We rent tools and survey equipment to builders and farms, and want to add a small quadcopter that carries a flat, downward-looking mapping camera.
Each unit goes to a new user every few days and comes back dirty and knocked about.

1. Volume is 1,000 a year. Landed cost should be at most €550 with one battery, without camera or hand transmitter, and with tooling spread over three years.
2. It belongs in our 600 mm class, measured between opposite motors. With the propellers off and the antenna on, it must fit a case insert 520 × 520 × 220 mm.
3. The camera weighs up to 400 g and measures up to 80 × 80 mm and 35 mm deep. It hangs from four M3 screws on a 30.5 mm square and takes 5 V at up to 1.5 A. Nothing may stand in a 120° cone below it.
4. Flying mass with the camera must stay under 2 kg.
5. It must hover for 16 minutes without the camera and 10 minutes with it, on 80 % of a charge.
6. Full thrust must be at least 1.8 times the weight with the camera. The structure must bear 10 N of lift at each motor.
7. Batteries are 11.1 V, to suit our charging racks, which have XT60 and four-pole JST-XH leads. A user must be able to change one by hand within two minutes.
8. It must survive a level landing at 2 m/s with the camera on.
9. A user must not be able to fit a propeller to the wrong motor.
10. Our depots must be able to replace a broken arm within 30 minutes with hand tools.
11. After power-up the motors must stay dead until someone enables them at the aircraft.
12. It will land on dust and wet grass. Water that gets into a motor must run out again. Flying in rain is not required.

---

**What the rotors must lift**

I budget 1.2 kg for the aircraft, but adding up likely pieces brings me nearer 1.3 kg, so I size with 1.3. With the camera that is 1.7 kg, or 16.7 N, and each rotor holds 4.2 N in hover.

The class puts each motor 300 mm from the centre. I choose 254 mm propellers. Ideal hover power, thrust × √(thrust / 2ρA), is 65 W for all four without the camera and 97 W with it. If propeller, motor and controller together deliver half of what the battery gives, that means about 130 and 193 W. Three cells of 4,000 mAh hold 44.4 Wh, of which 35.5 may be used: 16.4 and 11 minutes. The camera's own 7.5 W cuts the second to about 10.6.

A 203 mm propeller needs 1.25 times the power and would hover for only 13 minutes. A 305 mm one saves power, but at equal thrust its torque rises with diameter, and the motor decides that. At an estimated 9.3 N a rotor and 8,500 rpm on 11.1 V, the 254 mm propeller takes 80 W ideal, about 124 W at the shaft, or 0.139 N m. The larger one would take 0.167 N m.

The motor gives 0.08 N m continuously and 0.15 at peak. Laden hover needs 37 W at about 5,700 rpm, which is 0.062 N m. But for their hand, all four axes are alike and direct-driven, without a reducer. The stator is 18 mm across and 22 long. A common 22 × 12 mm stator has less torque volume (D²L of 5,800 against 7,100 mm³). The price of the long one is a long bell over a magnet gap of only 0.18 mm, so the shaft runs on 4 mm journals, 3.2 times as stiff as 3 mm ones. If I allow 25 N on a bearing rated at about 255 N, its life is (255/25)³ million turns, about 3,000 hours at hover speed.

The motor's base sits 5.5 mm deep in a well in the arm's tip. Three open 4 mm holes run through base and seat. They let cooling air in and water out, and a fourth carries the leads. The motor relies on its propeller's wash and must not be loaded on a bench without it.

**Arms that are also the landing gear**

The camera needs a clear view and has little height below it. Skids under the hub would stand beside the lens. I put an arched leg under each arm instead, with its feet at least 183 mm from the centre. Even a thin camera, with its lens at the mounting face 54.5 mm above the ground, sees more than 70° to each side before it meets a foot.

A landing at 2 m/s brings ½ × 1.7 × 2² = 3.4 J, or 0.85 J a leg. I estimate that arm and leg give about 12.5 mm together, so the force peaks at 2 × 0.85 / 0.0125, about 135 N. At the arm's first shallow section, 118 mm out, the foot's lever is 71 mm and the moment 9.6 N m. The arm is 15 mm deep there, with chords 12 mm apart, so the lower pair carries 800 N. At 2.3 mm high and just over 4 mm thick each, that is about 43 MPa. Bending between the truss's joints adds roughly as much again, and I estimate a peak near 92 MPa against 110. With the 2.6 mm wall of the outer arm the chord alone would reach 70 MPa, so the walls are 4.2 mm thick from hub to leg.

The sink sets the length of the legs. They hold a 35 mm camera 19.5 mm off the ground. Arms and legs take 12.5 mm of that. The camera pulls the floor with 127 N, and I estimate that it sags 4 mm between the posts, so about 3 mm are left at the lowest point. The three cells press on the same floor with 95 N more, which that sag doesn't count yet. Legs 10 mm shorter would let it touch above roughly 1.2 m/s. Those 10 mm stand almost upright over the foot, so they give the load no more lever and hardly yield. A frame half as stiff would sink 12.5 × √2 = 17.7 mm, and with nearly 3 mm of sag in the floor the camera would touch.

I weigh an arm built from tabbed plates against one moulding. Plates need no mould, but each arm becomes several pieces to cut, align and bond. At 4,000 arms a year and tooling spread over three years, the cost aim favours the moulding: an open channel in PA6-GF30, with windows in its deck and sides. A slide on each side forms the side windows, and the channel's walls have draft. The legs are moulded the same way. Carbon-filled nylon would be stiffer, but the cost aim decides against it. I accept an estimated 2 to 3 mm of lift at the tip under 10 N.

Folding arms would add a hinge and a latch to the most heavily loaded place. They aren't needed: with its arms along the case's diagonals, the aircraft takes a square of 461 mm.

**A hub that opens with one key**

Two routed plates, 2.5 mm above and 2 mm below, stand 56 mm apart on four turned aluminium posts. They are phenolic laminate, which costs less than carbon laminate and doesn't screen the radio. Each arm's lug lies between top plate and post, under a moulded cap and a stainless knob with a 5 mm hexagon socket. Two tabs at the arm's foot enter slots in the floor. In the hard landing the hub sees 135 N × 114 mm = 15.4 N m, which the 56 mm height turns into 275 N at deck and floor. Each tab then shears at about 11 MPa.

The battery fills the space between the plates. It slides in diagonally, where the arm roots leave 77 mm for its 66 mm tray, drops on a pivot, turns 45° to a stop and takes two thumb screws. It is tight in height: the lifted pack has a nominal 0.25 mm under the distribution board's bolt heads. The tolerances of hood, posts and boards can use that up, so they have to be added up, and flatter heads fitted if they do. Tray and hood are moulded in flame-retardant PC-ABS.

Four M3 nuts on the 30.5 mm square carry the camera. In the hard landing 4 × 135 N on 1.7 kg is 318 m/s², which pulls each nut with 32 N. Pressed in from below, they would hold by their knurls alone, so they go in from above. As nothing may stand up under the turning pack, their heads lie in holes in the floor and bear on a laminate plate, 40 mm square and 1.5 mm thick, bonded beneath it. The bond covers about 1,360 mm² and sees 0.1 MPa. The plate weighs 3 g. A floor 1.5 mm thicker all over would add about 45 g and cut the unladen hover to 15.6 minutes. A lead from a separate 2 A, 5 V converter ends on the front tongue.

**Wires, boards and the user's hands**

Main leads of 14 AWG run from the XT60 plug to a distribution board under the top plate. From there a keyed three-pole plug feeds each arm with supply and signal. The wires run inside the arm's channel to a speed controller over the leg, and three leads go on to the motor. At 15 A a controller the motors would take 60 A, which is what an XT60 bears, and the 5 V converters add up to about 2 A. So each controller is set to draw at most 14 A, for 58 A in all.

The flight controller floats on four gel pads on the top plate, under a snapped-on canopy. A button in its front wall works a latch that cuts all four throttle lines, and the latch is set at power-up.

The propellers are moulded, two of each hand. They sit on flanges with two flats for clockwise and three for anticlockwise, so the wrong one won't go down. On a flange 1.2 mm high it would stand just 1.3 mm up, and the nut would still catch 2.5 mm of the stud. The flange is therefore 4.5 mm high, more than the nut's full grip of 3.8 mm, or 4.3 mm without its washer. The nut is 7 mm across, too wide for the hub's recess, which takes 6.5 mm. So it can't sink into a hub that lies upside down, and that hub, 8.1 mm high, hides the 6.8 mm of stud. The flats carry the torque, and one type of M4 nut serves all four. Receiver, antenna, cells, magnets, wound stators, bearings and connectors are bought. The motor's metal parts are turned, which at 4,000 sets a year needs no tooling of its own.

Assembly starts with complete arms: motor, controller and leg go on from above and below. The posts go on the floor, then the arms on the posts, the finished deck over them, and caps and knobs last. Battery, canopy and propellers follow. To change an arm, the depot pulls the battery and arm plugs, takes off knobs and caps, tilts up the deck, which the camera's lead still ties to the floor, and swaps the arm as a unit.

**Verdict on each need**

- Cost: not costed. Moulded arms, glass-filled nylon, phenolic plates and turned motor parts serve it.
- Size: met, at 600 mm between motors and 461 × 461 × 207.5 mm in the case's 520 × 520 × 220.
- Camera: met for screw pattern, supply and view. At full depth it hangs 19.5 mm off the ground. The bond of the plate that carries its nuts is to be tested.
- Mass: met, at about 1.3 + 0.4 = 1.7 kg against 2.
- Hover time: missed on paper without the camera, and to be tested. I expect 16.4 and 10.6 minutes at 1.3 kg, and the first has almost no margin. The pieces alone weigh that much, and some 25 g of wire would bring it to about 15.9 minutes, just short. So the pieces must shed at least 5 g, and the weight of the lacquer as well.
- Thrust: to be tested. 4 × 9.3 N would be 2.2 times the weight, and the limit of 14 A leaves about 2.1. The 10 N load on the arm is also to be tested; it is far milder than the landing.
- Battery: met for voltage (3 × 3.7 = 11.1 V) and plugs (XT60 and four-pole JST-XH). The two minutes are to be tested.
- Landing at 2 m/s: to be tested with the deepest camera. The frame should hold. It sinks about 12.5 of the 19.5 mm under a 35 mm camera, and the floor sags about 4 mm more. That leaves 3 mm, less what the cells' push adds, too little to trust untested, as both are estimates. The sag has to be worked out with the cells, and the legs lengthened if the gap closes; the case has 12.5 mm of height to spare. The same landing on a single foot would break a leg or an arm.
- Propellers: met. The flats keep the wrong one from seating. It then stands 4.6 mm high, and the nut doesn't reach the stud. Nor does it on a hub put on upside down.
- Arm change: the 30 minutes are to be tested.
- Start lock: to be tested on the finished board.
- Dust and wet grass: met for draining the motors. Their bearings are shielded, not sealed, so their life on dusty ground is to be tested. A camera of full depth, 19.5 mm off the ground, sits in the grass. That stays open: either the legs grow, or the buyer has to say whether users can carry a landing mat. The boards under the open canopy are not sealed, so they and the speed controllers must be lacquered, with contacts and sensors masked, which isn't in the model yet.

**Open points**

These come before the release.

- The cost has to be worked out.
- The tests named above have to be made, the landing and the unladen hover first.
- The aircraft has to be weighed with its wires and lacquer: at 1.32 kg the unladen hover drops to 16 minutes.
- The floor's sag with the cells, the tolerances above the pack and the camera's height over grass have to be settled.

design.py (build123d, millimetres) builds the pieces and their assembly, and ends with product, the parts list, where each made piece names the folder of its shop programs. Its other words: bodies: what moves as one, the first standing still; joins: how the copies of a body hold; joints: a tree, each at 0 in the pose drawn; flexible: thin and springy; cables: drawn only; order: each copy with the way it comes from, and how far; show: about six seconds of the product at work; yearly: how many are made in a year; spec: the ratings, loads, sizes and flows of such a product; drives: what moves each axis; tools: tool points with their payload; balances: it walks, flies, swims or balances; tolerances: datums, sizes and fits that matter, by piece. Part 1 of 3:

FILE: design.py
"""Quadcopter, 600 mm class: truss arms, arched legs, open canopy, four outrunner drives."""
import functools
import math

from build123d import *


# ---- Layout: the arms lie on the axes, and an arm's x is the distance from the hub's centre
ARM_ANGLES = (0, 90, 180, 270)  # right, far, left, near
BLADE_ANGLES = (-34, -38, 55, -28)
MOTOR_R = 300
DECK_Z = 114  # top of the arms
FLOOR_Z = 58  # top of the cage floor; keeps the deepest camera clear of the ground in a hard landing
PLATE_T, TOP_T = 2, 2.5
HUB_Z = DECK_Z + TOP_T
CAGE_H = DECK_Z - FLOOR_Z
DRAFT = 1
SHUT_OFF = 3  # lean of the arches' and notches' sides, along which the mould's halves shut on each other
M3_CLEAR, M4_CLEAR = 3.2, 4.2
PILOT_D, PILOT_CLEAR = 1.8, 2.4  # for 2.2 mm thread-forming screws
INSERT_D, INSERT_L = 4, 4

# ---- Hub plates
POST_R, POST_D = 75, 6
POST_THREAD, POST_DRILL = 9, 12
POST_HEAD_D, POST_HEAD_H = 8, 2.5  # spreads the knob's 1 N m over the arm's lug
TOP_TIP, TOP_WAIST, TOP_EDGE_R = 80, 61, 85
FLOOR_TIP, FLOOR_WAIST, FLOOR_EDGE_R = 82, 62.5, 76
PLATE_CORNER, ROUTED_R = 2, 1.2
EDGE_SLOT_IN, EDGE_SLOT_W = 6.5, 4
TOP_SLOT_ANGLES, FLOOR_SLOT_ANGLE = (6, 16), 16
TOP_WINDOW, FLOOR_WINDOW = (63.5, 5, 28), (62.5, 6.5, 28)  # radius, length, width
LEAD_SLOTS, LEAD_SLOT = ((38, -11, 90), (11, 33, 0)), (12, 7)
TIP_RELIEF = 3.2  # under the tips of the flight controller's screws, so that its case floats free
TONGUE_FROM, TONGUE_TO, TONGUE_W, TONGUE_CORNER = 68, 138, 62, 7
TONGUE_SLOT_X, TONGUE_SLOT = 25.5, (46, 3.5)
PAYLOAD_PITCH = 30.5  # the M3 square of stacked flight electronics, under the centre of mass
FLOOR_NUT, FLOOR_NUT_SHANK, FLOOR_NUT_HOLE = (5.56, 1.5), (4.3, 1.5), 4.2  # broaching nut M3, whose knurl cuts into the laminate
FLOOR_NUT_ROOM = 5.8  # the nuts' heads lie inside the floor, clear of the turning pack
PAYLOAD_PLATE, PAYLOAD_PLATE_T, PAYLOAD_PLATE_CORNER = 40, 1.5, 4  # bonded under the floor; the nuts' heads bear on it
TAB_SLOT_W, TAB_PLAY = 6, 0.1

# ---- Arm, with z = 0 on its deck
ARM_W, ARM_ROOT, ARM_TIP = 40, 74.5, 317.5
DECK_T, ARM_WALL, ARM_DRAFT, ARM_EDGE, SKIRT_H = 2, 2.6, 0.6, 1.2, 6
ROOT_WALL, ROOT_WALL_TO = 4.2, (190, 204)  # the side walls are thicker between hub and leg, where a landing bends them
ARM_H, RAIL_TOP, RAIL_LOW = 15, -4.7, -12.7
TAB_L, TAB_H = 3.5, 4
ROOT_RECESS = (79.5, -14.5, -43)  # x, from z, to z
ARCH_POINTS = ((89.5, -53), (91.5, -38), (96.5, -26), (106, -17.5), (118, -ARM_H))
NOSE_POINTS = ((230, -ARM_H), (260, -12), (290, -SKIRT_H))
TRUSS_CORNER = 0.8
TRUSS_WINDOWS = (
    ((82.5, RAIL_TOP), (90.5, RAIL_TOP), (94.8, -20.3), (82.5, -14.5)),
    ((82.5, -22.7), (93, -22.7), (88.5, -35), (82.5, -39.5)),
    ((93, RAIL_TOP), (107, RAIL_TOP), (109.8, -12.5), (98, -19)),
    ((110.5, RAIL_TOP), (121, RAIL_TOP), (135, RAIL_LOW), (114, RAIL_LOW)),
    ((125.5, RAIL_TOP), (158.5, RAIL_TOP), (144.5, RAIL_LOW), (139.5, RAIL_LOW)),
    ((163, RAIL_TOP), (168.5, RAIL_TOP), (182.5, RAIL_LOW), (149, RAIL_LOW)),
    ((173, RAIL_TOP), (207.5, RAIL_TOP), (193.5, RAIL_LOW), (187, RAIL_LOW)),
    ((212, RAIL_TOP), (216, RAIL_TOP), (229.5, RAIL_LOW), (198, RAIL_LOW)),
    ((220.5, RAIL_TOP), (254, RAIL_TOP), (254, -10.6), (234, -12.5)),
    ((257.5, RAIL_TOP), (274, RAIL_TOP), (274, -7), (257.5, -10.1)))
DECK_WINDOWS = ((89.5, 106), (109, 120.5), (124, 158), (161, 168.5), (172, 205), (208, 216.5), (220, 253), (257, 278))
DECK_ROWS, DECK_CORNER, DECK_EDGE = ((-12.4, 6.8), (0, 7), (12.4, 6.8)), 1.5, 0.6  # y, width
ROOT_LUG_X, ROOT_LUG_W = 67.5, 30  # the deck runs on under the top plate
ROOT_RIB_X, ROOT_RIB_T, ROOT_RIB_H = 81.3, 1.6, 7
SOCKET_D, SOCKET_H, POST_PLAY = 11.4, 3, 0.25  # takes the post's head
WIRE_GRIPS, WIRE_GRIP_Y, WIRE_GAP, WIRE_GRIP = (122.25, 159.5), 6.2, 5.4, (2.4, 5)  # pairs of pins that pinch the supply wires
PEG_X, PEG_Y, PEG_D, PEG_HOLE = 72.5, 10, 2.9, M3_CLEAR
BOSS_XS, BOSS_Y, BOSS_D, BOSS_HOLE = (177.5, 228), 6.25, 5, 12.5  # carry the leg bracket
SEAT_T, SEAT_HOLE, SEAT_SLOT = 3, 8, 1.5  # motor seat: M3 on 16 and 16 to 19 centres
WELL_D, WELL_H, LEAD_WAY = 22, 5.5, 4.6  # the seat is the floor of a well that takes the motor's base; a slot lets the leads out
GUARD_D, GUARD_WALL, GUARD_H, GUARD_GAP = 25.5, 1.4, 10.5, (1.5, 9)  # ring round well and screws; gap for the leads

# ---- Root cap and knob
CAP_BASE, CAP_TOP, CAP_H, CAP_WALL = (66.5, 89, 32), (68.5, 81.5, 20), 9, 2  # from x, to x, width
CAP_CORNER, CAP_EDGE = 3.5, 2.5
CAP_BOSS, CAP_PEG_BOSS, CAP_RECESS = 9, 3.8, (6.3, 2)
CAP_PEG_Z = 0.3 - DECK_T  # the pegs end inside the arm's deck
WASHER_D, WASHER_T, WASHER_B = 11.8, 1.6, 2.65  # DIN 127 B, M6
KNOB_D, KNOB_H, KNOB_CHAMFER = 10, 6.5, 0.5
KNOB_SHOULDER, KNOB_L, KNOB_THREAD = (6, 3.1), 19.6, 10
KNOB_HEX, KNOB_HEX_DEPTH, KNOB_PILOT, KNOB_PILOT_DEPTH = 5, 3.2, 5.1, 4  # for a 5 mm hexagon key

# ---- Leg and bracket
BRACKET_Z = DECK_Z - ARM_H - PLATE_T
SADDLE_X, SADDLE_L, SADDLE_W, SADDLE_CORNER, BRACKET_W = 210, 32, 42, 7.5, 22
LEG_BOLT_Y, LEG_PAD_D, LEG_RIB = 14.4, 8, (198, 215, 2.2)
LEG_GATE_HOLE = 4.2  # in the bracket, takes the vestige of the leg's gate
LEG_R, LEG_CENTRE_Z, LEG_T, FOOT_T = 54.5, 40.5, 4, 2.7
LEG_INNER = ((183, 0), (184.5, 31), (191, 70), (196, 98))  # x, z
LEG_OUTER = ((194.5, 0), (196.5, 29), (218, 66), (224, 83), (224, 98))
LEG_BLEND, FOOT_CORNER = 40, 1.5
LEG_WINDOWS = (((218, 77), (196.5, 68), (193, 54), (211, 62.5)),
               ((207, 55), (191.5, 48.5), (189, 34), (199, 41.5)),
               ((195, 33.5), (188.3, 29), (187, 18), (192.7, 18)))
LEG_TOP_WINDOW = ((203.5, 19.5), (216.5, 19.5), (220.5, 33.5), (197.5, 42))  # x, y
LEG_WINDOW_CORNERS = (1.2, 3.5)

# ---- Speed controller
ESC_X, ESC_BOARD = 202, (40, 22, 1.2)  # board
ESC_PADS_IN = ((-17.6, -6.5), (-17.6, 0), (-17.6, 6.5))  # on the controller's board: minus, signal, plus
ESC_PADS_OUT = ((17.6, 7), (17.6, 0), (17.6, -7))  # the three phases
SLEEVE_L, SLEEVE_H, SLEEVE_T, SLEEVE_CORNER = 42, 8.6, 0.4, 1.8
SPREADER, THERMAL_PAD_T, CUSHION_T = (38, 19, 1), 0.5, 3.2  # the cushion is 5 mm foam, squeezed
ESC_Z = DECK_Z - ARM_H
SPREADER_Z = ESC_Z + SLEEVE_H - SLEEVE_T - SPREADER[2]
TIE_XS, TIE_W, TIE_T, TIE_HEAD, TIE_SLOT = (186, 219), 2.5, 1, (4.7, 3.6, 5), (5, 2.6)
BULLET_X, BULLET_D, BULLET_L = 250, 4, 20

# ---- Motor, with z = 0 on the deck
BASE_D, BASE_FLOOR, BASE_H, BASE_CUP = 21.5, 4.5, 1.6, 19.8
BASE_Z, CUP_Z = -WELL_H, BASE_FLOOR - WELL_H  # the mounting face, and the floor of the cup
MOUNT_R = 8
VENT_R, VENT_D, INLET_W = 7.4, 4, 5
LEAD_BUSH, LEAD_BEND = (3.5, 5.5), (1, 5)  # bore, length; the leads' bend: its start over the seat, its radius
TUBE_FOOT_D, TUBE_D, TUBE_BORE, TUBE_H = 9.6, 8.8, 6.2, 24.8
BEARING_BORE, BEARING_D, BEARING_W = 4, 7, 2.5  # MR74 ZZ
BEARING_LANDS, SHIELD_RECESS = (4.75, 6.3), 0.2  # outside of the inner ring, bore of the outer
LEAD_IN = 0.3
BEARING_ZS, BEARING_SEAT = (BASE_Z + LEAD_IN, TUBE_H - BEARING_W), BEARING_D - 0.01  # N7
STATOR_D, STATOR_Z, STATOR_H, TEETH = 18, 2.3, 22, 12
YOKE_D, TOOTH_W, SHOE_T, SLOT_GAP, COIL_END, GLUE_GAP = 10.8, 1.6, 0.6, 1.1, 1.6, 0.02
MAGNETS, MAGNET_T, MAGNET_ANGLE = 14, 0.8, 19
PRONG_L, PRONG_ANGLE = 3, 6.4  # of the cage that spaces the magnets
PRONG_START = (MAGNET_ANGLE + 360 / MAGNETS - PRONG_ANGLE) / 2
RING_D, RING_BORE, RING_Z, RING_TOP = 22, 20, 2, 26.3
BEAD_D, BEAD_H, BEAD_Z = 25.5, 2.6, 9.8
BELL_Z, BELL_CONE_Z, BELL_TOP, HUB_D = 24.5, 28.3, 29.2, 12
BELL_VENTS, BELL_VENT_R, BELL_VENT_D = 12, 7.1, 1.8
COIL_RELIEF_R, COIL_RELIEF_W, COIL_RELIEF_H = 6, 5, 0.6  # ring groove in the bell cap, over the coils' ends
PRESS_FIT, RING_FIT, SLIP_FIT = 0.03, 0.06, 0.02
SPACER_D, SPACER_BORE, SPACER_H = 5.7, 4.1, 1.5
WAVE_T, WAVE_FREE, WAVE_FITTED, WAVES = 0.1, 0.55, 0.3, 2  # preloads the bearings, takes up the stack's scatter and, pressed flat, stops the bell
COLLAR_D, COLLAR_Z = 5.4, TUBE_H + WAVE_FITTED  # the bell cap is pressed home against it
CLIP_GROOVE, CLIP_D, CLIP_T, CLIP_PLAY = 3.2, 7, 0.6, 0.05  # DIN 6799
CLIP_Z = BEARING_ZS[0] - SPACER_H - CLIP_T
JOURNAL_D, SHAFT_D = BEARING_BORE, 3  # under and over the collar
SHAFT_FROM, SHAFT_TO, SHAFT_CENTRE = BASE_Z - 3, 33.8, 1.2
GRUB_Z, GRUB_D, GRUB_L, FLAT_W, FLAT_DEPTH = 31.3, 2, 6, 2.5, 0.3
ADAPTER_D, ADAPTER_BEAD_Z, ADAPTER_BEAD_H, NECK_D, NECK_Z = 16, 31, 2.4, 6, 35.3
ADAPTER_BORE_TO, ADAPTER_DRILL_TO, ADAPTER_DRILL = 34.5, 35.3, 2.8
PROP_Z = 42.3
FLANGE_D, FLANGE_H, FLANGE_TOP = 9.4, 4.5, 41.8  # the propeller's seat, inside its hub; higher than the nut's grip, so that a wrong propeller hides the stud
KEY_R, KEY_PLAY, CW_FLATS, CCW_FLATS = 3.1, 0.2, 2, 3  # the flats drive the propeller, and take only the one of their hand
STUD_D, STUD_PLAIN_TO, STUD_TOP = 4, 43.7, 48.6  # the plain length centres the propeller
NUT_D, NUT_H, NUT_AF, NUT_THREAD, NUT_DRILL = 7.6, 7.2, 7, 4.9, 6  # tightened to 0.25 N m; too wide for the recess of a hub that lies upside down
SAFETY_WASHER = (7, 4.3, 0.5)  # ribbed disc spring S4: outside, bore, thickness

# ---- Propeller, with z = 0 in the plane of its blades
PROP_HUB_D, PROP_HUB_LOW, PROP_HUB_TOP = 12, -5.1, 3
PROP_BORE, PROP_SEAT_Z = STUD_D + 0.03, FLANGE_TOP - PROP_Z  # reamed
NUT_SEAT_D, NUT_SEAT_Z = 8.2, 2
BLADE_LAND, LAND_LEAN = 0.8, 0.3  # a sharper edge would not fill
# radius, width ahead of and behind the axis, thickness, hollow of the underside, blade angle, rise.
BLADE_ROWS = ((0, 6.8, 6.8, 3, 0, 0, 0), (10, 8.3, 7.2, 2.9, 0, 3, 0.1), (20, 11.5, 8, 2.9, 0.2, 7, 0.2),
              (32, 14.7, 9.5, 2.8, 0.7, 8.5, 0.3), (46, 16.4, 11.4, 2.6, 1.2, 8.5, 0.5), (60, 16.5, 13, 2.4, 1.5, 8, 0.6),
              (75, 15.7, 14.2, 2.2, 1.6, 7.5, 0.6), (90, 13.8, 13.6, 2, 1.55, 7, 0.6), (103, 11.5, 11.8, 1.7, 1.3, 7, 0.7),
              (113, 8.9, 9.3, 1.5, 1, 6.5, 0.8), (120, 6.5, 6.8, 1.3, 0.65, 6.5, 0.9), (124.5, 4.2, 4.4, 1.1, 0.35, 6, 1),
              (127, 1.8, 1.8, 1, 0.1, 6, 1.1))

# ---- Canopy, with z = 0 on the top plate. Rows: z, corner on the axes, corner on the diagonals, corner radius
CANOPY_ROOF, CANOPY_H, CANOPY_BELLY, SNAP_Z = 3.2, 46, 30, -TOP_T  # the wall grows toward the roof, whose twist is the snaps' spring
CANOPY_OUTSIDE = ((SNAP_Z, 64.4, 51.6, 14), (30, 63.3, 50.5, 14), (35, 62.4, 49.4, 13.5), (39.3, 59.3, 45.6, 12),
                  (42.8, 54.4, 40.2, 9), (CANOPY_H, 49, 35.4, 6))
CANOPY_INSIDE = ((SNAP_Z - 1, 61.9, 49.6, 12), (30, 60.4, 47.9, 12), (33.6, 59.2, 46.5, 11.5), (36.9, 56.3, 43.1, 10),
                 (40, 51.9, 38.3, 7.5), (CANOPY_H - CANOPY_ROOF, 47.3, 34.1, 5))
CANOPY_OPENING, OPENING_CORNER, OPENING_EDGE = 63, 2.5, 0.8
ARCH_FROM, ARCH_TO, ARCH_TOP, ARCH_CORNER, ARCH_DEPTH = 5.1, 41.9, 39.5, 11, 14
SOFFIT_FROM, SOFFIT_FALL = 4.5, 20  # behind its crown's edge each arch falls inward, which keeps that edge blunt
SNAP_W, SNAP_BARB, SNAP_H, SNAP_SLOT = 5, 0.85, 2.5, (49.7, 3.4, 6.2)  # snap feet of the diagonal pillars
CANOPY_PAD, CANOPY_PAD_R = (4.5, 10, 0.6), 58.6  # 1 mm foam, squeezed under the other four pillars, keeps the barbs tight
CANOPY_FOOT = CANOPY_PAD[2]
# A rib ties each snap pillar into the roof. Rows: z, inner radius, thickness
PILLAR_RIB = ((CANOPY_FOOT, 46.5, 1), (26, 43.5, 1.5), (37.5, 39, 1.75), (43.5, 34, 1.9))

# ---- Flight controller, shelf and radio, with z = 0 on the top plate
CASE_L, CASE_W, CASE_H, CASE_WALL, CASE_CORNER = 54, 40, 15, 1.6, 3
CASE_FLANGE, CASE_FLOAT = 1.5, 0.8
CASE_RIM = CASE_FLOAT + CASE_WALL
GEL_PAD, GEL_PITCH, GEL_POCKET, GEL_WALL = (9, 3), (28, 18), 10, 1.2  # the case floats on four pads, at about 45 Hz
CASE_LUG_Y, CASE_LUG_D, CASE_LUG_HOLE = 25, 11, 7.8  # rings that clear the lock nuts, and meet them under a finger's push
FC_BOARD, FC_BOARD_Z, FC_HOLES = (49.6, 35.6, 1.6), 5, (45, 30.5)
FC_TOP = FC_BOARD_Z + FC_BOARD[2]
CASE_POST_D, CASE_BOSS_D, CASE_RECESS = 4.6, 7, (4.6, 1.6)
# JST-GH: socket (depth, width with 5 poles, height), plug, and the plug's latch
GH_SOCKET, GH_PLUG, GH_LATCH, GH_INSERTED, GH_PITCH = (4.05, 9.5, 4.25), (5.7, 7.5, 2.8), (2.6, 3, 4.35), 2.6, 1.25
GH_TONGUE, GH_NOTCH = (0.6, 1.4), (1.7, 0.8)  # board beyond and beside the socket; the cover's room beside and above it
PORT_X, PORT_Y = CASE_L / 2 - 0.1, CASE_W / 2 - 0.1  # the sockets' mouths are flush with the wall
FC_SOCKETS = ((-PORT_X, -7.2, 180), (-PORT_X, 7.2, 180), (PORT_X, -7.2, 0), (11, PORT_Y, 90))  # mouth x, y, and the way it faces
NAV_SOCKET = (PORT_X, 6.8, 0)  # for a satellite receiver with its own compass
# Each pin-out has its own number of poles, so that no lead fits where it would do harm; radio and power leads share theirs
SENSE_POLES, SIGNAL_POLES, NAV_POLES, THROTTLE_POLES = 4, 5, 6, 7
FC_POLES = (SENSE_POLES, SIGNAL_POLES, SIGNAL_POLES, THROTTLE_POLES)  # cells, radio, power, throttle
USB_SOCKET, USB_AT = (5, 7.5, 2.5), (-11, FC_BOARD[1] / 2 + 1.3, 90)  # Micro-B
BUTTON_BODY, BUTTON_D, BUTTON_OUT = (7, 4, 6.2), 6, 4.5
BUTTON_Y, BUTTON_Z = -17.3, FC_TOP + 3.1
SOUND_HOLES, SOUND_HOLE_D = ((-13, -10), (-10, -10), (-7, -10)), 1.6
STANDOFF_X, STANDOFF_D, STANDOFF_H, STANDOFF_THREAD = 37, 6, 22, 8
SHELF_L, SHELF_W, SHELF_EAR = 56, 30, 8
RADIO, RADIO_CORNER, RADIO_Z = (50, 26, 12.5), 3, STANDOFF_H + PLATE_T
SMA_D, SMA_L, SMA_Z = 6.35, 6, 6.5  # RP-SMA, 1/4-36
ANTENNA_X, ANTENNA_D, ANTENNA_L, ANTENNA_NUT_D = -39.5, 4.4, 60.5, 8
ANTENNA_GROOVES = (49, 46, 43, 40, 37)

# ---- Distribution board under the top plate
PDB, PDB_CUT, PDB_GAP = (84, 84, 1.6), 14, 6
PDB_Z = DECK_Z - PDB_GAP - PDB[2]
STACK_BOLTS = ((STANDOFF_X, 0), (-STANDOFF_X, 0), (0, CASE_LUG_Y), (0, -CASE_LUG_Y))
MR30_Y, MR30_BODY, MR30_NOSE, MR30_PLUG_L, MR30_PITCH, MR30_PINS, MR30_HOLE = 13.5, (6, 13.3, 5.2), 4.2, 12, 3.5, 10, 1.9  # AMASS MR30
MAIN_PADS, MAIN_HOLE, PAYLOAD_PADS = ((33, -20.5), (33, -27)), 3, ((-1.5, -38), (-5.5, -38))
PAYLOAD_SOCKET, PAYLOAD_SOCKET_AT = (6, 12, 3.5), (20, -121)

# ---- Battery, with z = 0 on the cage floor
PACK_W, PACK_L, PACK_H, PACK_WALL, PACK_CORNER, PACK_EDGE = 56, 94, 45, 1.6, 4, 3
TRAY_W, TRAY_L, TRAY_T, TRAY_RIM, TRAY_CORNER, TRAY_BEAD = 66, 104, 2, 4, 7, 1.5
TRAY_LUG_YS, TRAY_LUG_D = (55, -58), 9
TRAY_LIP, GROOVE_PLAY = 1.2, 0.1  # the hood is bonded in the groove between rim and lip
HOOD_GATE_W, GATE_ROOM = 8, 0.8  # the gate at the hood's rear rim, and the tray's room for its vestige
# The pack drops onto its pivot, and turns until the key meets the end of its slot
PIVOT_D, KEY_PEG_D, KEY_PEG_R, KEY_PEG_ANGLE, PEG_H, PEG_PLAY, PACK_TURN = 12, 5, 31, -110, 1.4, 0.3, -45
THUMB_HEAD, THUMB_COLLAR, THUMB_H, THUMB_L, THUMB_GROOVES = (12, 2.5), 6, 7.5, 6, 34  # DIN 464, M3
CELL, CELL_Y, CELL_TAB = (49, 75, 13), 6, (18, 7, 0.3, 2)  # tab: x, width, thickness, length through the board
FOAM = (40, 60, 2.4)  # 4 mm, squeezed
TAB_BOARD, TAB_BOARD_Y, TAB_SLOT = (49, 40.8, 1.6), -40, (8, 1)
TAB_BOARD_Z = TRAY_T + TAB_BOARD[1] / 2
GUIDE_X, GUIDE, GUIDE_PLAY = 20, (6, 1.3, 2.5), 0.1  # ribs that hold the tab board
BULKHEAD = (26, 1.7, 3 * CELL[2])  # shields the cells from the board's pins
BACKING_RIB = (2, 1.5, 22)  # takes the plugs' push behind the board: x, thickness, height
PORT_Z = 16  # both sockets stand in the front wall
XT60_X, XT60_BODY, XT60_NOSE, XT60_PLUG_L, XT60_PITCH, XT60_PIN, XT60_CUP = 9, (8.2, 8.5, 15.6), 7, 16, 7.2, 4.5, (4.3, 4.5)  # AMASS XT60
# JST-XH with 4 poles: header B4B-XH-A, its pins (pitch, row off the middle, side, length, hole), and the plug XHP-4 with its flange
XH_X, XH_SOCKET, XH_PINS = -7, (7, 12.4, 5.75), (2.5, 0.525, 0.64, 3.4, 0.95)
XH_PLUG, XH_FLANGE, XH_INSERTED = (7.75, 10.7, 4.1), (0.8, 12.3, 5.7), 4.95
PORT_PLAY, PLUG_GRIP = 0.4, 0.03

BASE = (Align.CENTER, Align.CENTER, Align.MIN)
HANGING = (Align.CENTER, Align.CENTER, Align.MAX)


# ---------------------------------------------------------------- shared features
def lean(height, angle=DRAFT):
    return height * math.tan(math.radians(angle))


def drill_point(d, angle=118):
    return d / 2 / math.tan(math.radians(angle / 2))


def rounded(points, radius):
    """A polygon with rounded corners."""
    with BuildSketch() as sketch:
        Polygon(*points, align=None)
        fillet(sketch.vertices(), radius)
    face = sketch.face()
    return face if face.normal_at().Z > 0 else -face


def drafted(face, start, end, height):
    """A face swept from plane start to plane end, its outline growing by the draft over that height."""
    grown = Face(face.outer_wire().offset_2d(lean(height)))
    return Solid.make_loft([(start * face).outer_wire(), (end * grown).outer_wire()], ruled=True)


def under(z):
    """A sketch plane at height z that looks down."""
    return Plane((0, 0, z), (1, 0, 0), (0, 0, -1))


def turned(points):
    """A solid of revolution about z from its half section (radius, z); a pair of points is an arc through the first."""
    with BuildPart() as body:
        with BuildSketch(Plane.XZ):
            with BuildLine():
                here = points[0]
                for point in (*points[1:], points[0]):
                    if isinstance(point[0], tuple):
                        ThreePointArc(here, *point)
                        here = point[1]
                    else:
                        Line(here, point)
                        here = point
            make_face()
        revolve(axis=Axis.Z)
    return body.part


def pin(d, z_root, z_end, angle=DRAFT):
    """A drafted pin or cored hole that is d across at z_root and narrows toward z_end."""
    tip = d / 2 - lean(abs(z_end - z_root), angle)
    return turned(((0, z_root), (d / 2, z_root), (tip, z_end), (0, z_end)))


# ---------------------------------------------------------------- hub
def edge_point(waist, edge_r, inset, angle):
    """A point inside a hub plate's hollow edge, at an angle from the first diagonal."""
    return Vector(waist + edge_r, 0).rotate(Axis.Z, 45) - Vector(edge_r + inset, 0).rotate(Axis.Z, 45 + angle)


def edge_slot(waist, edge_r, first, last):
    arc = Edge.make_three_point_arc(*(edge_point(waist, edge_r, EDGE_SLOT_IN, a) for a in (first, (first + last) / 2, last)))
    return Face(Wire([arc]).offset_2d(EDGE_SLOT_W / 2))


def hub_outline(tip, waist, edge_r):
    with BuildSketch() as outline:
        Rectangle(2 * tip, 2 * tip)
        with PolarLocations(waist + edge_r, 4, 45):
            Circle(edge_r, mode=Mode.SUBTRACT)
        fillet(outline.vertices(), PLATE_CORNER)
    return outline.sketch


def make_top_plate():
    first, last = TOP_SLOT_ANGLES
    slots = [edge_slot(TOP_WAIST, TOP_EDGE_R, side * first, side * last) for side in (1, -1)]
    with BuildPart() as plate:
        with BuildSketch():
            add(hub_outline(TOP_TIP, TOP_WAIST, TOP_EDGE_R))
            with PolarLocations(0, 4):
                add(slots, mode=Mode.SUBTRACT)
                with Locations((TOP_WINDOW[0], 0)):
                    RectangleRounded(*TOP_WINDOW[1:], ROUTED_R, mode=Mode.SUBTRACT)
                with Locations((POST_R, 0)):
                    Circle(M4_CLEAR / 2, mode=Mode.SUBTRACT)
                with Locations((PEG_X, PEG_Y), (PEG_X, -PEG_Y)):
                    Circle(PEG_HOLE / 2, mode=Mode.SUBTRACT)
            with PolarLocations(SNAP_SLOT[0], 4, 45):
                RectangleRounded(*SNAP_SLOT[1:], ROUTED_R, mode=Mode.SUBTRACT)
            with Locations(*STACK_BOLTS):
                Circle(M3_CLEAR / 2, mode=Mode.SUBTRACT)
            with fc_holes():
                Circle(TIP_RELIEF / 2, mode=Mode.SUBTRACT)
            for x, y, angle in LEAD_SLOTS:
                with Locations((x, y)):
                    SlotOverall(*LEAD_SLOT, rotation=angle, mode=Mode.SUBTRACT)
        extrude(amount=TOP_T)
    return plate.part


def key_slot():
    """The way of the battery's key peg while the pack turns."""
    arc = Edge.make_three_point_arc(*(Vector(KEY_PEG_R, 0).rotate(Axis.Z, KEY_PEG_ANGLE + PACK_TURN * k) for k in (0, 0.5, 1)))
    return Face(Wire([arc]).offset_2d((KEY_PEG_D + PEG_PLAY) / 2))


def payload_holes():
    return GridLocations(PAYLOAD_PITCH, PAYLOAD_PITCH, 2, 2)


def make_cage_floor():
    tongue_y, tab_y = (TONGUE_FROM + TONGUE_TO) / 2, (ARM_W - ROOT_WALL + lean(CAGE_H, ARM_DRAFT)) / 2
    with BuildPart() as floor:
        with BuildSketch() as plan:
            add(hub_outline(FLOOR_TIP, FLOOR_WAIST, FLOOR_EDGE_R))
            with Locations((0, tongue_y), (0, -tongue_y)):
                RectangleRounded(TONGUE_W, TONGUE_TO - TONGUE_FROM, TONGUE_CORNER)
            fillet([v for v in plan.vertices() if TONGUE_W / 2 - TONGUE_CORNER + 0.1 < abs(v.X) < TONGUE_W / 2 - 0.1
                    and abs(v.Y) < FLOOR_TIP], PLATE_CORNER)
            with PolarLocations(0, 4):
                add(edge_slot(FLOOR_WAIST, FLOOR_EDGE_R, -FLOOR_SLOT_ANGLE, FLOOR_SLOT_ANGLE), mode=Mode.SUBTRACT)
                with Locations((POST_R, 0)):
                    Circle(M4_CLEAR / 2, mode=Mode.SUBTRACT)
                with Locations((ARM_ROOT + TAB_L / 2, tab_y), (ARM_ROOT + TAB_L / 2, -tab_y)):
                    RectangleRounded(TAB_L + 2 * TAB_PLAY, TAB_SLOT_W, ROUTED_R, mode=Mode.SUBTRACT)
            with PolarLocations(FLOOR_WINDOW[0], 2):
                RectangleRounded(*FLOOR_WINDOW[1:], ROUTED_R, mode=Mode.SUBTRACT)
            with GridLocations(2 * TONGUE_SLOT_X, 2 * tongue_y + PLATE_T, 2, 2):
                SlotOverall(*TONGUE_SLOT, rotation=90, mode=Mode.SUBTRACT)
            with Locations(*[(0, y) for y in TRAY_LUG_YS]):
                Circle(M3_CLEAR / 2, mode=Mode.SUBTRACT)
            Circle((PIVOT_D + PEG_PLAY) / 2, mode=Mode.SUBTRACT)
            add(key_slot(), mode=Mode.SUBTRACT)
            with payload_holes():
                Circle(FLOOR_NUT_ROOM / 2, mode=Mode.SUBTRACT)
        extrude(amount=PLATE_T)
    return floor.part


def make_payload_plate():
    """Lies under the floor and carries the camera's nuts."""
    with BuildPart() as plate:
        with BuildSketch():
            RectangleRounded(PAYLOAD_PLATE, PAYLOAD_PLATE, PAYLOAD_PLATE_CORNER)
            Circle((PIVOT_D + PEG_PLAY) / 2, mode=Mode.SUBTRACT)
            with payload_holes():
                Circle(FLOOR_NUT_HOLE / 2, mode=Mode.SUBTRACT)
        extrude(amount=PAYLOAD_PLATE_T)
    return plate.part


POST_L = CAGE_H - DECK_T


def make_post():
    core = 3.3 / 2  # M4 tapping drill
    bore = turned(((0, 0), (2 + 0.1, 0), (2, 0.1), (2, POST_THREAD), (core, POST_THREAD), (core, POST_DRILL), (0, POST_DRILL + drill_point(2 * core))))
    with BuildPart() as post:
        Cylinder(POST_D / 2, POST_L, align=BASE)
        with Locations((0, 0, POST_L)):
            Cylinder(POST_HEAD_D / 2, POST_HEAD_H, align=HANGING)
        rims = post.edges().filter_by(GeomType.CIRCLE).sort_by(Axis.Z)
        chamfer([rims[0], rims[-1]], LEAD_IN)
        add([bore, mirror(bore, Plane.XY.offset(POST_L / 2), mode=Mode.PRIVATE)], mode=Mode.SUBTRACT)
    return post.part


def make_knob():
    shoulder, low = KNOB_SHOULDER[0] / 2, -KNOB_SHOULDER[1]
    floor = KNOB_H - KNOB_PILOT_DEPTH
    with BuildPart() as knob:
        add(turned(((0, -KNOB_L), (2 - KNOB_CHAMFER, -KNOB_L), (2, KNOB_CHAMFER - KNOB_L), (2, low), (shoulder - LEAD_IN, low), (shoulder, low + LEAD_IN),
                    (shoulder, 0), (KNOB_D / 2, 0), (KNOB_D / 2, KNOB_H - KNOB_CHAMFER), (KNOB_D / 2 - KNOB_CHAMFER, KNOB_H),
                    (KNOB_PILOT / 2, KNOB_H), (KNOB_PILOT / 2, floor), (0, floor - drill_point(KNOB_PILOT, 140)))))
        with BuildSketch(Plane.XY.offset(KNOB_H)):
            RegularPolygon(KNOB_HEX / 2, 6, major_radius=False)
        extrude(amount=-KNOB_HEX_DEPTH, mode=Mode.SUBTRACT)
    return knob.part


def cap_body(inset=0.0):
    """The root cap's frustum; with an inset, the room inside it."""
    with BuildPart() as body:
        for (x0, x1, width), z in ((CAP_BASE, 0), (CAP_TOP, CAP_H - inset)):
            with BuildSketch(Plane.XY.offset(z)):
                with Locations(((x0 + x1) / 2, 0)):
                    RectangleRounded(x1 - x0 - 2 * inset, width - 2 * inset, CAP_CORNER - inset)
        loft()
        if not inset:
            fillet(body.edges().group_by(Axis.Z)[-1], CAP_EDGE)
    return body.part


def cap_bore():
    """The knob's hole and the recess for its shoulder."""
    return [Pos(POST_R, 0) * pin(M4_CLEAR + 0.2, CAP_H, TOP_T), Pos(POST_R, 0) * pin(CAP_RECESS[0], CAP_H, CAP_H - CAP_RECESS[1])]


def make_root_cap():
    with BuildPart() as cap:
        add(cap_body())
        add(cap_body(CAP_WALL), mode=Mode.SUBTRACT)
        with Locations((POST_R, 0, 0)):
            add(pin(CAP_BOSS, CAP_H - 1, TOP_T))
        with Locations((PEG_X, PEG_Y, 0), (PEG_X, -PEG_Y, 0)):
            add(pin(CAP_PEG_BOSS, CAP_H - 1.5, TOP_T))
        add(cap_body(), mode=Mode.INTERSECT)
        with Locations((TOP_TIP + 0.3, 0, TOP_T)):  # steps over the top plate
            Box(ARM_W, ARM_W, 2 * TOP_T, align=(Align.MAX, Align.CENTER, Align.MAX), mode=Mode.SUBTRACT)
        with Locations((PEG_X, PEG_Y, 0), (PEG_X, -PEG_Y, 0)):
            add(pin(PEG_D + 0.1, TOP_T, CAP_PEG_Z))
        add(cap_bore(), mode=Mode.SUBTRACT)
    return cap.part


# ---------------------------------------------------------------- arm
SEAT_X = ARM_TIP - ARM_W / 2  # centre of the rounded tip
LEAD_HOLE = (MOTOR_R - VENT_R * math.sqrt(0.5), VENT_R * math.sqrt(0.5))
GUARD_LIP = GUARD_H - WELL_H - SEAT_T


def arm_plan():
    with BuildSketch() as plan:
        with Locations((SEAT_X, 0)):
            Rectangle(SEAT_X - ROOT_LUG_X, ARM_W, align=(Align.MAX, Align.CENTER))
            Circle(ARM_W / 2)
    return plan.face()


def arm_channel(depth=CAGE_H + TAB_H + 5):
    """The room between the side walls, under the deck."""
    with BuildPart() as channel:
        for x, wall in ((0, ROOT_WALL), *zip(ROOT_WALL_TO, (ROOT_WALL, ARM_WALL)), (SEAT_X, ARM_WALL)):
            top = ARM_W / 2 - wall
            low = top + lean(depth, ARM_DRAFT)
            with BuildSketch(Plane.YZ.offset(x)):
                Polygon((top, -DECK_T), (-top, -DECK_T), (-low, -DECK_T - depth), (low, -DECK_T - depth), align=None)
        loft(ruled=True)
        with BuildSketch(Plane.YZ.offset(SEAT_X)):
            Polygon((0, -DECK_T), (-top, -DECK_T), (-low, -DECK_T - depth), (0, -DECK_T - depth), align=None)
        revolve(axis=Axis((SEAT_X, 0, 0), (0, 0, 1)), revolution_arc=180)
    return channel.part


def arm_side():
    """The truss's outline, as seen from the side."""
    recess_x, recess_top, recess_low = ROOT_RECESS
    tab_end, foot = ARM_ROOT + TAB_L, -CAGE_H - TAB_H
    with BuildSketch() as side:
        with BuildLine():
            Polyline(NOSE_POINTS[-1], (ARM_TIP + 1, -SKIRT_H), (ARM_TIP + 1, 1), (ARM_ROOT, 1), (ARM_ROOT, recess_top),
                     (recess_x, recess_top), (recess_x, recess_low), (ARM_ROOT, recess_low),
                     (ARM_ROOT, foot + 0.8), (ARM_ROOT + 0.8, foot), (tab_end - 0.8, foot), (tab_end, foot + 0.8),
                     (tab_end, -CAGE_H), (FLOOR_TIP, -CAGE_H), (ARCH_POINTS[0][0] - 1.5, ARCH_POINTS[0][1] - 1.5), ARCH_POINTS[0])
            Spline(*ARCH_POINTS, tangents=((0.08, 1), (1, 0)))
            Line(ARCH_POINTS[-1], NOSE_POINTS[0])
            Spline(*NOSE_POINTS, tangents=((1, 0), (1, 0.2)))
        make_face()
        fillet([v for v in side.vertices() if abs(v.X - recess_x) < 0.01], 1.5)
    return side.sketch


def truss_windows():
    """The ten windows of each side wall, drafted toward their slide."""
    inside, reach = ARM_W / 2 - ROOT_WALL - 0.5, ROOT_WALL + 1
    near = [drafted(rounded(window, TRUSS_CORNER), Plane.XZ.offset(inside), Plane.XZ.offset(inside + reach), 0.7 * reach) for window in TRUSS_WINDOWS]
    return [*near, *(window.mirror(Plane.XZ) for window in near)]


def motor_well():
    return Pos(MOTOR_R, 0) * pin(WELL_D, 0, -WELL_H)


def make_arm():
    with BuildPart() as arm:
        extrude(arm_plan(), amount=CAGE_H + TAB_H + 1, dir=(0, 0, -1))
        fillet(arm.edges().group_by(Axis.Z)[-1].sort_by(Axis.X)[1:], ARM_EDGE)
        add(arm_channel(), mode=Mode.SUBTRACT)
        extrude(Plane.XZ * arm_side(), amount=ARM_W, both=True, mode=Mode.INTERSECT)
        add(truss_windows(), mode=Mode.SUBTRACT)
        with BuildSketch():  # lug under the top plate
            with Locations((POST_R, 0)):
                RectangleRounded(2 * (POST_R - ROOT_LUG_X), ROOT_LUG_W, 3)
        extrude(amount=-DECK_T)
        with BuildSketch(under(-DECK_T)):
            with Locations((ROOT_RIB_X, 0)):
                Rectangle(ROOT_RIB_T, ARM_W - ARM_WALL)
        extrude(amount=ROOT_RIB_H - DECK_T, taper=DRAFT)
        with Locations((POST_R, 0, 0)):
            add(pin(SOCKET_D, -DECK_T, -DECK_T - SOCKET_H))
            add(pin(POST_HEAD_D + POST_PLAY + 0.1, -DECK_T - SOCKET_H, -DECK_T), mode=Mode.SUBTRACT)
        with Locations(*[(x, WIRE_GRIP_Y, 0) for x in WIRE_GRIPS]), GridLocations(0, WIRE_GAP + WIRE_GRIP[0], 1, 2):
            add(pin(WIRE_GRIP[0], -DECK_T, -DECK_T - WIRE_GRIP[1]))
        bosses = [(x, side * BOSS_Y, 0) for x in BOSS_XS for side in (1, -1)]
        with Locations(*bosses):
            add(pin(BOSS_D, -DECK_T, -ARM_H, ARM_DRAFT))
            add(pin(PILOT_D + 0.05, -ARM_H, BOSS_HOLE - ARM_H, ARM_DRAFT), mode=Mode.SUBTRACT)
        with BuildSketch(under(-DECK_T)):  # motor seat and its guard ring
            with Locations((MOTOR_R, 0)):
                SlotCenterToCenter(2 * SEAT_SLOT, GUARD_D, rotation=90)
        extrude(amount=GUARD_H - DECK_T, taper=ARM_DRAFT)
        with BuildSketch(Plane.XY.offset(-GUARD_H)):
            with Locations((MOTOR_R, 0)):
                SlotCenterToCenter(2 * SEAT_SLOT, GUARD_D - 2 * GUARD_WALL, rotation=90)
        extrude(amount=GUARD_LIP, taper=ARM_DRAFT, mode=Mode.SUBTRACT)
        with BuildSketch(Plane.XY.offset(-GUARD_H)):
            with Locations((MOTOR_R - GUARD_D / 2, GUARD_GAP[0])):
                Rectangle(GUARD_D / 2, GUARD_GAP[1] - GUARD_GAP[0], align=(Align.CENTER, Align.MIN))
        extrude(amount=GUARD_LIP, taper=DRAFT, mode=Mode.SUBTRACT)
        add(motor_well(), mode=Mode.SUBTRACT)
        with BuildSketch():
            for x0, x1 in DECK_WINDOWS:
                for y, width in DECK_ROWS:
                    with Locations(((x0 + x1) / 2, y)):
                        RectangleRounded(x1 - x0, width, DECK_CORNER)
            with Locations((POST_R, 0)):
                Circle(M4_CLEAR / 2)
            with Locations((PEG_X, PEG_Y), (PEG_X, -PEG_Y)):
                Circle(PEG_HOLE / 2)
        extrude(amount=-DECK_T, mode=Mode.SUBTRACT)
        deck = arm.faces().filter_by(Plane.XY).sort_by(Axis.Z)[-1]
        fillet([edge for rim in deck.inner_wires() if len(rim.edges()) > 1 for edge in rim.edges()], DECK_EDGE)
        with BuildSketch(Plane.XY.offset(-WELL_H)):
            with Locations((MOTOR_R, 0)):
                Circle(SEAT_HOLE / 2)
                with PolarLocations(MOUNT_R, 2):
                    Circle(M3_CLEAR / 2)
                with PolarLocations(MOUNT_R + SEAT_SLOT / 2, 2, 90):
                    SlotCenterToCenter(SEAT_SLOT, M3_CLEAR)
                with PolarLocations(VENT_R, 4, 45):  # under the base's vents: air comes in, and rain runs out
                    Circle(VENT_D / 2)
            with Locations((LEAD_HOLE[0] - GUARD_D / 4, LEAD_HOLE[1])):
                SlotCenterToCenter(GUARD_D / 2, LEAD_WAY)
        extrude(amount=-SEAT_T, mode=Mode.SUBTRACT)
    return arm.part


# ---------------------------------------------------------------- leg
def leg_profile(inset, foot_inset, foot_z=0):
    """The room under the arch's outer or inner face, across the arm."""
    r = LEG_R - inset
    with BuildSketch() as profile:
        with BuildLine():
            ThreePointArc((-r, LEG_CENTRE_Z), (0, LEG_CENTRE_Z + r), (r, LEG_CENTRE_Z))
            Polyline((r, LEG_CENTRE_Z), (LEG_R - foot_inset, foot_z), (foot_inset - LEG_R, foot_z), (-r, LEG_CENTRE_Z))
        make_face()
    return Solid.extrude(Plane.YZ.offset(SADDLE_X - 60) * profile.face(), (100, 0, 0))


def leg_top_windows():
    """Two pins of the core that rise through the arch's shoulders."""
    with BuildSketch() as window:
        Polygon(*LEG_TOP_WINDOW, align=None)
        fillet(window.vertices().sort_by(Axis.Y)[:3], LEG_WINDOW_CORNERS[1])
        fillet(window.vertices().sort_by(Axis.Y)[-1], LEG_WINDOW_CORNERS[0])
    height = BRACKET_Z - LEG_CENTRE_Z - 20
    one = drafted(window.face(), Plane.XY.offset(BRACKET_Z), Plane.XY.offset(BRACKET_Z - height), height)
    return [one, one.mirror(Plane.XZ)]

def leg_pad():
    """The raised seat on the crown: a beam between the two bolts, and a rib along the arm."""
    low = LEG_CENTRE_Z + LEG_R - 8
    x0, x1, thickness = LEG_RIB
    with BuildPart() as pad:
        with BuildSketch(Plane.XY.offset(low)):
            with Locations((SADDLE_X, 0)):
                Polygon((LEG_PAD_D / 2 + 0.4, 0), (LEG_PAD_D / 2, LEG_BOLT_Y), (-LEG_PAD_D / 2, LEG_BOLT_Y), (-LEG_PAD_D / 2 - 0.4, 0),
                        (-LEG_PAD_D / 2, -LEG_BOLT_Y), (LEG_PAD_D / 2, -LEG_BOLT_Y), align=None)
                with Locations((0, LEG_BOLT_Y), (0, -LEG_BOLT_Y)):
                    Circle(LEG_PAD_D / 2)
            with Locations(((x0 + x1) / 2, 0)):
                SlotOverall(x1 - x0, thickness)
        extrude(amount=BRACKET_Z - low)
    return pad.part


def leg_pockets():
    """What the cavity cores out of the pad: holes for the inserts, and a pocket beside each."""
    with BuildPart() as pockets:
        with BuildSketch(Plane.XY.offset(BRACKET_Z)):
            with GridLocations(0, LEG_BOLT_Y - 2.8, 1, 2), Locations((SADDLE_X, 0)):
                RectangleRounded(LEG_PAD_D - 3.4, LEG_BOLT_Y - 5, 1)
        extrude(amount=-2.7)
        with Locations((SADDLE_X, LEG_BOLT_Y, BRACKET_Z), (SADDLE_X, -LEG_BOLT_Y, BRACKET_Z)):
            Cylinder(INSERT_D / 2, INSERT_L + 1, align=HANGING)
    return pockets.part


def make_leg():
    with BuildSketch() as outline:
        Polygon(*LEG_OUTER, *LEG_INNER[::-1], align=None)
        fillet([v for v in outline.vertices() if 1 < v.Y < BRACKET_Z], LEG_BLEND)
        fillet([v for v in outline.vertices() if v.Y < 1], FOOT_CORNER)
        fillet([v for v in outline.vertices() if v.Y > BRACKET_Z], FOOT_CORNER)
    reach = LEG_R + 1
    blank = drafted(outline.face(), Plane.XZ.offset(reach), Plane.XZ, 0.7 * reach)
    windows = [drafted(rounded(w, LEG_WINDOW_CORNERS[0]), Plane.XZ.offset(LEG_R - 22), Plane.XZ.offset(reach), 0.7 * 23) for w in LEG_WINDOWS]
    with BuildPart() as leg:
        add(leg_profile(0, 0, -1))
        add(blank.fuse(blank.mirror(Plane.XZ)), mode=Mode.INTERSECT)
        add(leg_pad())
        add(leg_profile(LEG_T, FOOT_T, -2), mode=Mode.SUBTRACT)
        add([*windows, *(w.mirror(Plane.XZ) for w in windows), *leg_top_windows()], mode=Mode.SUBTRACT)
        add(leg_pockets(), mode=Mode.SUBTRACT)
    return leg.part


TIE_Y = ESC_BOARD[1] / 2 + SLEEVE_T


def make_leg_bracket():
    with BuildPart() as bracket:
        with BuildSketch() as plan:
            with Locations((SADDLE_X, 0)):
                RectangleRounded(SADDLE_L, SADDLE_W, SADDLE_CORNER)
            with Locations((sum(BOSS_XS) / 2, 0)):
                Rectangle(BOSS_XS[1] - BOSS_XS[0] + 9, BRACKET_W)
            fillet([v for v in plan.vertices() if abs(abs(v.Y) - BRACKET_W / 2) < 0.01], PLATE_CORNER)
            with Locations(*[(x, side * BOSS_Y) for x in BOSS_XS for side in (1, -1)]):
                Circle(PILOT_CLEAR / 2, mode=Mode.SUBTRACT)
            with Locations((SADDLE_X, 0)):
                Circle(LEG_GATE_HOLE / 2, mode=Mode.SUBTRACT)
            for side in (1, -1):
                with Locations((SADDLE_X, side * LEG_BOLT_Y)):
                    Circle(M3_CLEAR / 2, mode=Mode.SUBTRACT)
                with Locations((TIE_XS[1], side * (TIE_Y + TIE_SLOT[1] / 2))):
                    RectangleRounded(*TIE_SLOT, ROUTED_R, mode=Mode.SUBTRACT)
        extrude(amount=PLATE_T)
    return bracket.part


# ---------------------------------------------------------------- speed controller
def slab(length, width, thickness, corner=1):
    with BuildPart() as piece:
        with BuildSketch():
            RectangleRounded(length, width, corner)
        extrude(amount=thickness)
    return piece.part


def make_controller_board():
    return slab(*ESC_BOARD)


def make_heat_spreader():
    return slab(*SPREADER, 2)


def make_thermal_pad():
    return slab(*SPREADER[:2], THERMAL_PAD_T, 2)


def make_controller_cushion():
    return slab(*SPREADER[:2], CUSHION_T, 2)


def make_controller_sleeve():
    with BuildPart() as sleeve:
        with BuildSketch(Plane.YZ):
            with Locations((0, SLEEVE_H / 2)):
                RectangleRounded(2 * TIE_Y, SLEEVE_H, SLEEVE_CORNER)
                RectangleRounded(ESC_BOARD[1], SLEEVE_H - 2 * SLEEVE_T, SLEEVE_CORNER - SLEEVE_T, mode=Mode.SUBTRACT)
        extrude(amount=SLEEVE_L / 2, both=True)
    return sleeve.part


def make_cable_tie():
    height = SLEEVE_H + PLATE_T
    with BuildPart() as tie:
        with BuildSketch(Plane.YZ):
            with Locations((0, height / 2)):
                RectangleRounded(2 * (TIE_Y + TIE_T), height + 2 * TIE_T, TIE_T)
                Rectangle(2 * TIE_Y, height, mode=Mode.SUBTRACT)
        extrude(amount=TIE_W / 2, both=True)
        with Locations((0, TIE_Y + TIE_HEAD[1] / 2, height)):
            Box(*TIE_HEAD, align=HANGING)
    return tie.part


def make_bullet_connector():
    with BuildPart() as bullet:
        Cylinder(BULLET_D / 2, BULLET_L, rotation=(0, 90, 0))
        chamfer(bullet.edges().filter_by(GeomType.CIRCLE), 0.9)
    return bullet.part


# ---------------------------------------------------------------- motor
def make_motor_base():
    seat, low, high = BEARING_SEAT / 2, BEARING_ZS[0] + BEARING_W, BEARING_ZS[1]
    with BuildPart() as base:
        add(turned(((seat + LEAD_IN, BASE_Z), (BASE_D / 2 - LEAD_IN, BASE_Z), (BASE_D / 2, BASE_Z + LEAD_IN), (BASE_D / 2, BASE_H), (BASE_CUP / 2, BASE_H),
                    (BASE_CUP / 2, CUP_Z), (TUBE_FOOT_D / 2, CUP_Z), (TUBE_FOOT_D / 2, STATOR_Z), (TUBE_D / 2, STATOR_Z),
                    (TUBE_D / 2, TUBE_H - LEAD_IN), (TUBE_D / 2 - LEAD_IN, TUBE_H), (seat + LEAD_IN, TUBE_H), (seat, TUBE_H - LEAD_IN),
                    (seat, high), (TUBE_BORE / 2, high), (TUBE_BORE / 2, low), (seat, low), (seat, BASE_Z + LEAD_IN))))
        with Locations((0, 0, BASE_Z)), PolarLocations(MOUNT_R, 4):
            Cylinder(3 / 2, BASE_FLOOR, align=BASE, mode=Mode.SUBTRACT)  # M3
        with Locations((0, 0, BASE_Z)), PolarLocations(VENT_R, 4, 45):
            Cylinder(VENT_D / 2, BASE_FLOOR, align=BASE, mode=Mode.SUBTRACT)
        with BuildSketch():  # air inlets in the rim, level with the deck
            with PolarLocations(VENT_R + BASE_D / 4, 4, 45):
                SlotCenterToCenter(BASE_D / 2, INLET_W)
        extrude(amount=BASE_H, mode=Mode.SUBTRACT)
    return base.part


def make_lead_bush():
    with BuildPart() as bush:
        Cylinder(VENT_D / 2 - GLUE_GAP, LEAD_BUSH[1], align=BASE)
        Hole(LEAD_BUSH[0] / 2)
    return bush.part


def make_stator_core():
    with BuildPart() as core:
        with BuildSketch():
            Circle(STATOR_D / 2)
            Circle(STATOR_D / 2 - SHOE_T, mode=Mode.SUBTRACT)
            with PolarLocations(STATOR_D / 2, TEETH, 180 / TEETH):
                Rectangle(4 * SHOE_T, SLOT_GAP, mode=Mode.SUBTRACT)
            with PolarLocations((YOKE_D + STATOR_D - SHOE_T) / 4 - 0.1, TEETH):
                Rectangle((STATOR_D - YOKE_D - SHOE_T) / 2 + 0.2, TOOTH_W)
            Circle(YOKE_D / 2)
            Circle(TUBE_D / 2 + GLUE_GAP, mode=Mode.SUBTRACT)
        extrude(amount=STATOR_H)
    return core.part


def make_stator_windings():
    inner, outer = YOKE_D / 2 + 0.1, STATOR_D / 2 - SHOE_T - 0.3
    with BuildPart() as coil:
        for r in (inner, outer):
            with BuildSketch(Plane.YZ.offset(r)):
                with Locations((0, STATOR_H / 2)):
                    RectangleRounded(0.48 * r, STATOR_H + 2 * COIL_END, 1.1)
        loft()
        Box(STATOR_D, TOOTH_W, STATOR_H, align=BASE, mode=Mode.SUBTRACT)
    with BuildPart() as windings:
        with PolarLocations(0, TEETH):
            add(coil.part)
        with Locations((0, 0, -COIL_END + 0.2)):  # the wires from coil to coil
            Cylinder(inner + 0.6, 1, align=BASE)
            Cylinder(inner - 0.3, 1, align=BASE, mode=Mode.SUBTRACT)
    return windings.part


def make_magnet():
    outer = RING_BORE / 2 - GLUE_GAP
    with BuildPart() as magnet:
        with BuildSketch(Plane.XZ):
            with Locations((outer, 0)):
                Rectangle(MAGNET_T, STATOR_H, align=(Align.MAX, Align.MIN))
        revolve(axis=Axis.Z, revolution_arc=MAGNET_ANGLE)
    return magnet.part


def make_magnet_cage():
    """Lies under the bell cap: the magnets slide up between its prongs and stop on its ring."""
    outer = RING_BORE / 2 - GLUE_GAP
    with BuildPart() as prong:
        with BuildSketch(Plane.XZ):
            with Locations((outer, 0)):
                Rectangle(MAGNET_T, PRONG_L, align=(Align.MAX, Align.MAX))
        revolve(axis=Axis.Z, revolution_arc=PRONG_ANGLE)
    with BuildPart() as cage:
        Cylinder(outer, RING_TOP - STATOR_Z - STATOR_H, align=BASE)
        Hole(outer - MAGNET_T)
        with PolarLocations(0, MAGNETS, PRONG_START):
            add(prong.part)
    return cage.part


BEAD_CENTRE = (BEAD_D - BEAD_H) / 2


def make_flux_ring():
    with BuildPart() as ring:
        add(turned(((RING_BORE / 2 + LEAD_IN, RING_Z), (RING_D / 2, RING_Z), (RING_D / 2, BEAD_Z), (BEAD_CENTRE, BEAD_Z),
                    ((BEAD_D / 2, BEAD_Z + BEAD_H / 2), (BEAD_CENTRE, BEAD_Z + BEAD_H)),
                    (RING_D / 2, BEAD_Z + BEAD_H), (RING_D / 2, RING_TOP - LEAD_IN), (RING_D / 2 - LEAD_IN, RING_TOP), (RING_BORE / 2, RING_TOP),
                    (RING_BORE / 2, RING_Z + LEAD_IN))))
    return ring.part


def make_bell_cap():
    bore, seat = (SHAFT_D - PRESS_FIT) / 2, (RING_D - RING_FIT) / 2
    with BuildPart() as cap:
        add(turned(((bore + LEAD_IN, RING_TOP), (seat, RING_TOP), (seat, BELL_Z), (BEAD_CENTRE, BELL_Z),
                    ((BEAD_D / 2, BELL_Z + BEAD_H / 2), (BEAD_CENTRE, BELL_Z + BEAD_H)),
                    (HUB_D / 2, BELL_CONE_Z), (HUB_D / 2, BELL_TOP), (bore, BELL_TOP), (bore, RING_TOP + LEAD_IN))))
        with BuildSketch(Plane.XY.offset(RING_TOP)):
            Circle(COIL_RELIEF_R + COIL_RELIEF_W / 2)
            Circle(COIL_RELIEF_R - COIL_RELIEF_W / 2, mode=Mode.SUBTRACT)
        extrude(amount=COIL_RELIEF_H, mode=Mode.SUBTRACT)
        with Locations((0, 0, BELL_Z)), PolarLocations(BELL_VENT_R, BELL_VENTS):
            Cylinder(BELL_VENT_D / 2, BELL_TOP - BELL_Z, align=BASE, mode=Mode.SUBTRACT)
    return cap.part


def make_motor_shaft():
    r, journal, groove = SHAFT_D / 2, JOURNAL_D / 2, CLIP_GROOVE / 2
    with BuildPart() as shaft:
        add(turned(((0, SHAFT_FROM + SHAFT_CENTRE / 2), (SHAFT_CENTRE / 2, SHAFT_FROM), (journal - LEAD_IN, SHAFT_FROM), (journal, SHAFT_FROM + LEAD_IN),
                    (journal, CLIP_Z), (groove, CLIP_Z), (groove, CLIP_Z + CLIP_T + CLIP_PLAY), (journal, CLIP_Z + CLIP_T + CLIP_PLAY),
                    (journal, COLLAR_Z), (COLLAR_D / 2, COLLAR_Z), (COLLAR_D / 2, RING_TOP), (r, RING_TOP),
                    (r, SHAFT_TO - LEAD_IN), (r - LEAD_IN, SHAFT_TO), (0, SHAFT_TO))))
        with Locations((0, r, GRUB_Z)):
            Box(SHAFT_D, 2 * FLAT_DEPTH, FLAT_W, mode=Mode.SUBTRACT)
    return shaft.part


def make_bearing_spacer():
    with BuildPart() as spacer:
        Cylinder(SPACER_D / 2, SPACER_H, align=BASE)
        Hole(SPACER_BORE / 2)
    return spacer.part


ADAPTER_BEAD = ((ADAPTER_D - ADAPTER_BEAD_H) / 2, ADAPTER_BEAD_Z)  # centre of the rim's radius


def adapter_shoulder():
    """Where the adapter's rim runs into its cone."""
    return ADAPTER_BEAD[0] + ADAPTER_BEAD_H / 2 * math.sqrt(0.5), ADAPTER_BEAD_Z + ADAPTER_BEAD_H / 2 * math.sqrt(0.5)


def key_angles(flats):
    return [90 + 360 * k // flats for k in range(flats)]


def key_outline(flats, play=0):
    """The adapter's flange, seen from above."""
    with BuildSketch() as outline:
        Circle((FLANGE_D + play) / 2)
        with PolarLocations(KEY_R + play / 2, flats, key_angles(flats)[0]):
            Rectangle(FLANGE_D, FLANGE_D, align=(Align.MIN, Align.CENTER), mode=Mode.SUBTRACT)
    return outline.sketch


def make_prop_adapter(flats=CW_FLATS):
    bore, low = (SHAFT_D + SLIP_FIT) / 2, ADAPTER_BEAD_Z - ADAPTER_BEAD_H / 2
    with BuildPart() as adapter:
        add(turned(((bore + LEAD_IN, BELL_TOP), (HUB_D / 2, BELL_TOP), (HUB_D / 2, low), (ADAPTER_BEAD[0], low),
                    ((ADAPTER_D / 2, ADAPTER_BEAD_Z), adapter_shoulder()),
                    (NECK_D / 2, NECK_Z), (NECK_D / 2, FLANGE_TOP), (STUD_D / 2, FLANGE_TOP), (STUD_D / 2, STUD_TOP - 0.5), (STUD_D / 2 - 0.5, STUD_TOP),
                    (0, STUD_TOP), (0, ADAPTER_DRILL_TO + drill_point(ADAPTER_DRILL)), (ADAPTER_DRILL / 2, ADAPTER_DRILL_TO),
                    (ADAPTER_DRILL / 2, ADAPTER_BORE_TO), (bore, ADAPTER_BORE_TO), (bore, BELL_TOP + LEAD_IN))))
        extrude(Pos(0, 0, FLANGE_TOP) * key_outline(flats), amount=-FLANGE_H)
        with Locations((0, ADAPTER_D / 2, GRUB_Z)):
            Cylinder(GRUB_D / 2, ADAPTER_D, rotation=(90, 0, 0), mode=Mode.SUBTRACT)
    return adapter.part


def make_prop_adapter_ccw():
    return make_prop_adapter(CCW_FLATS)
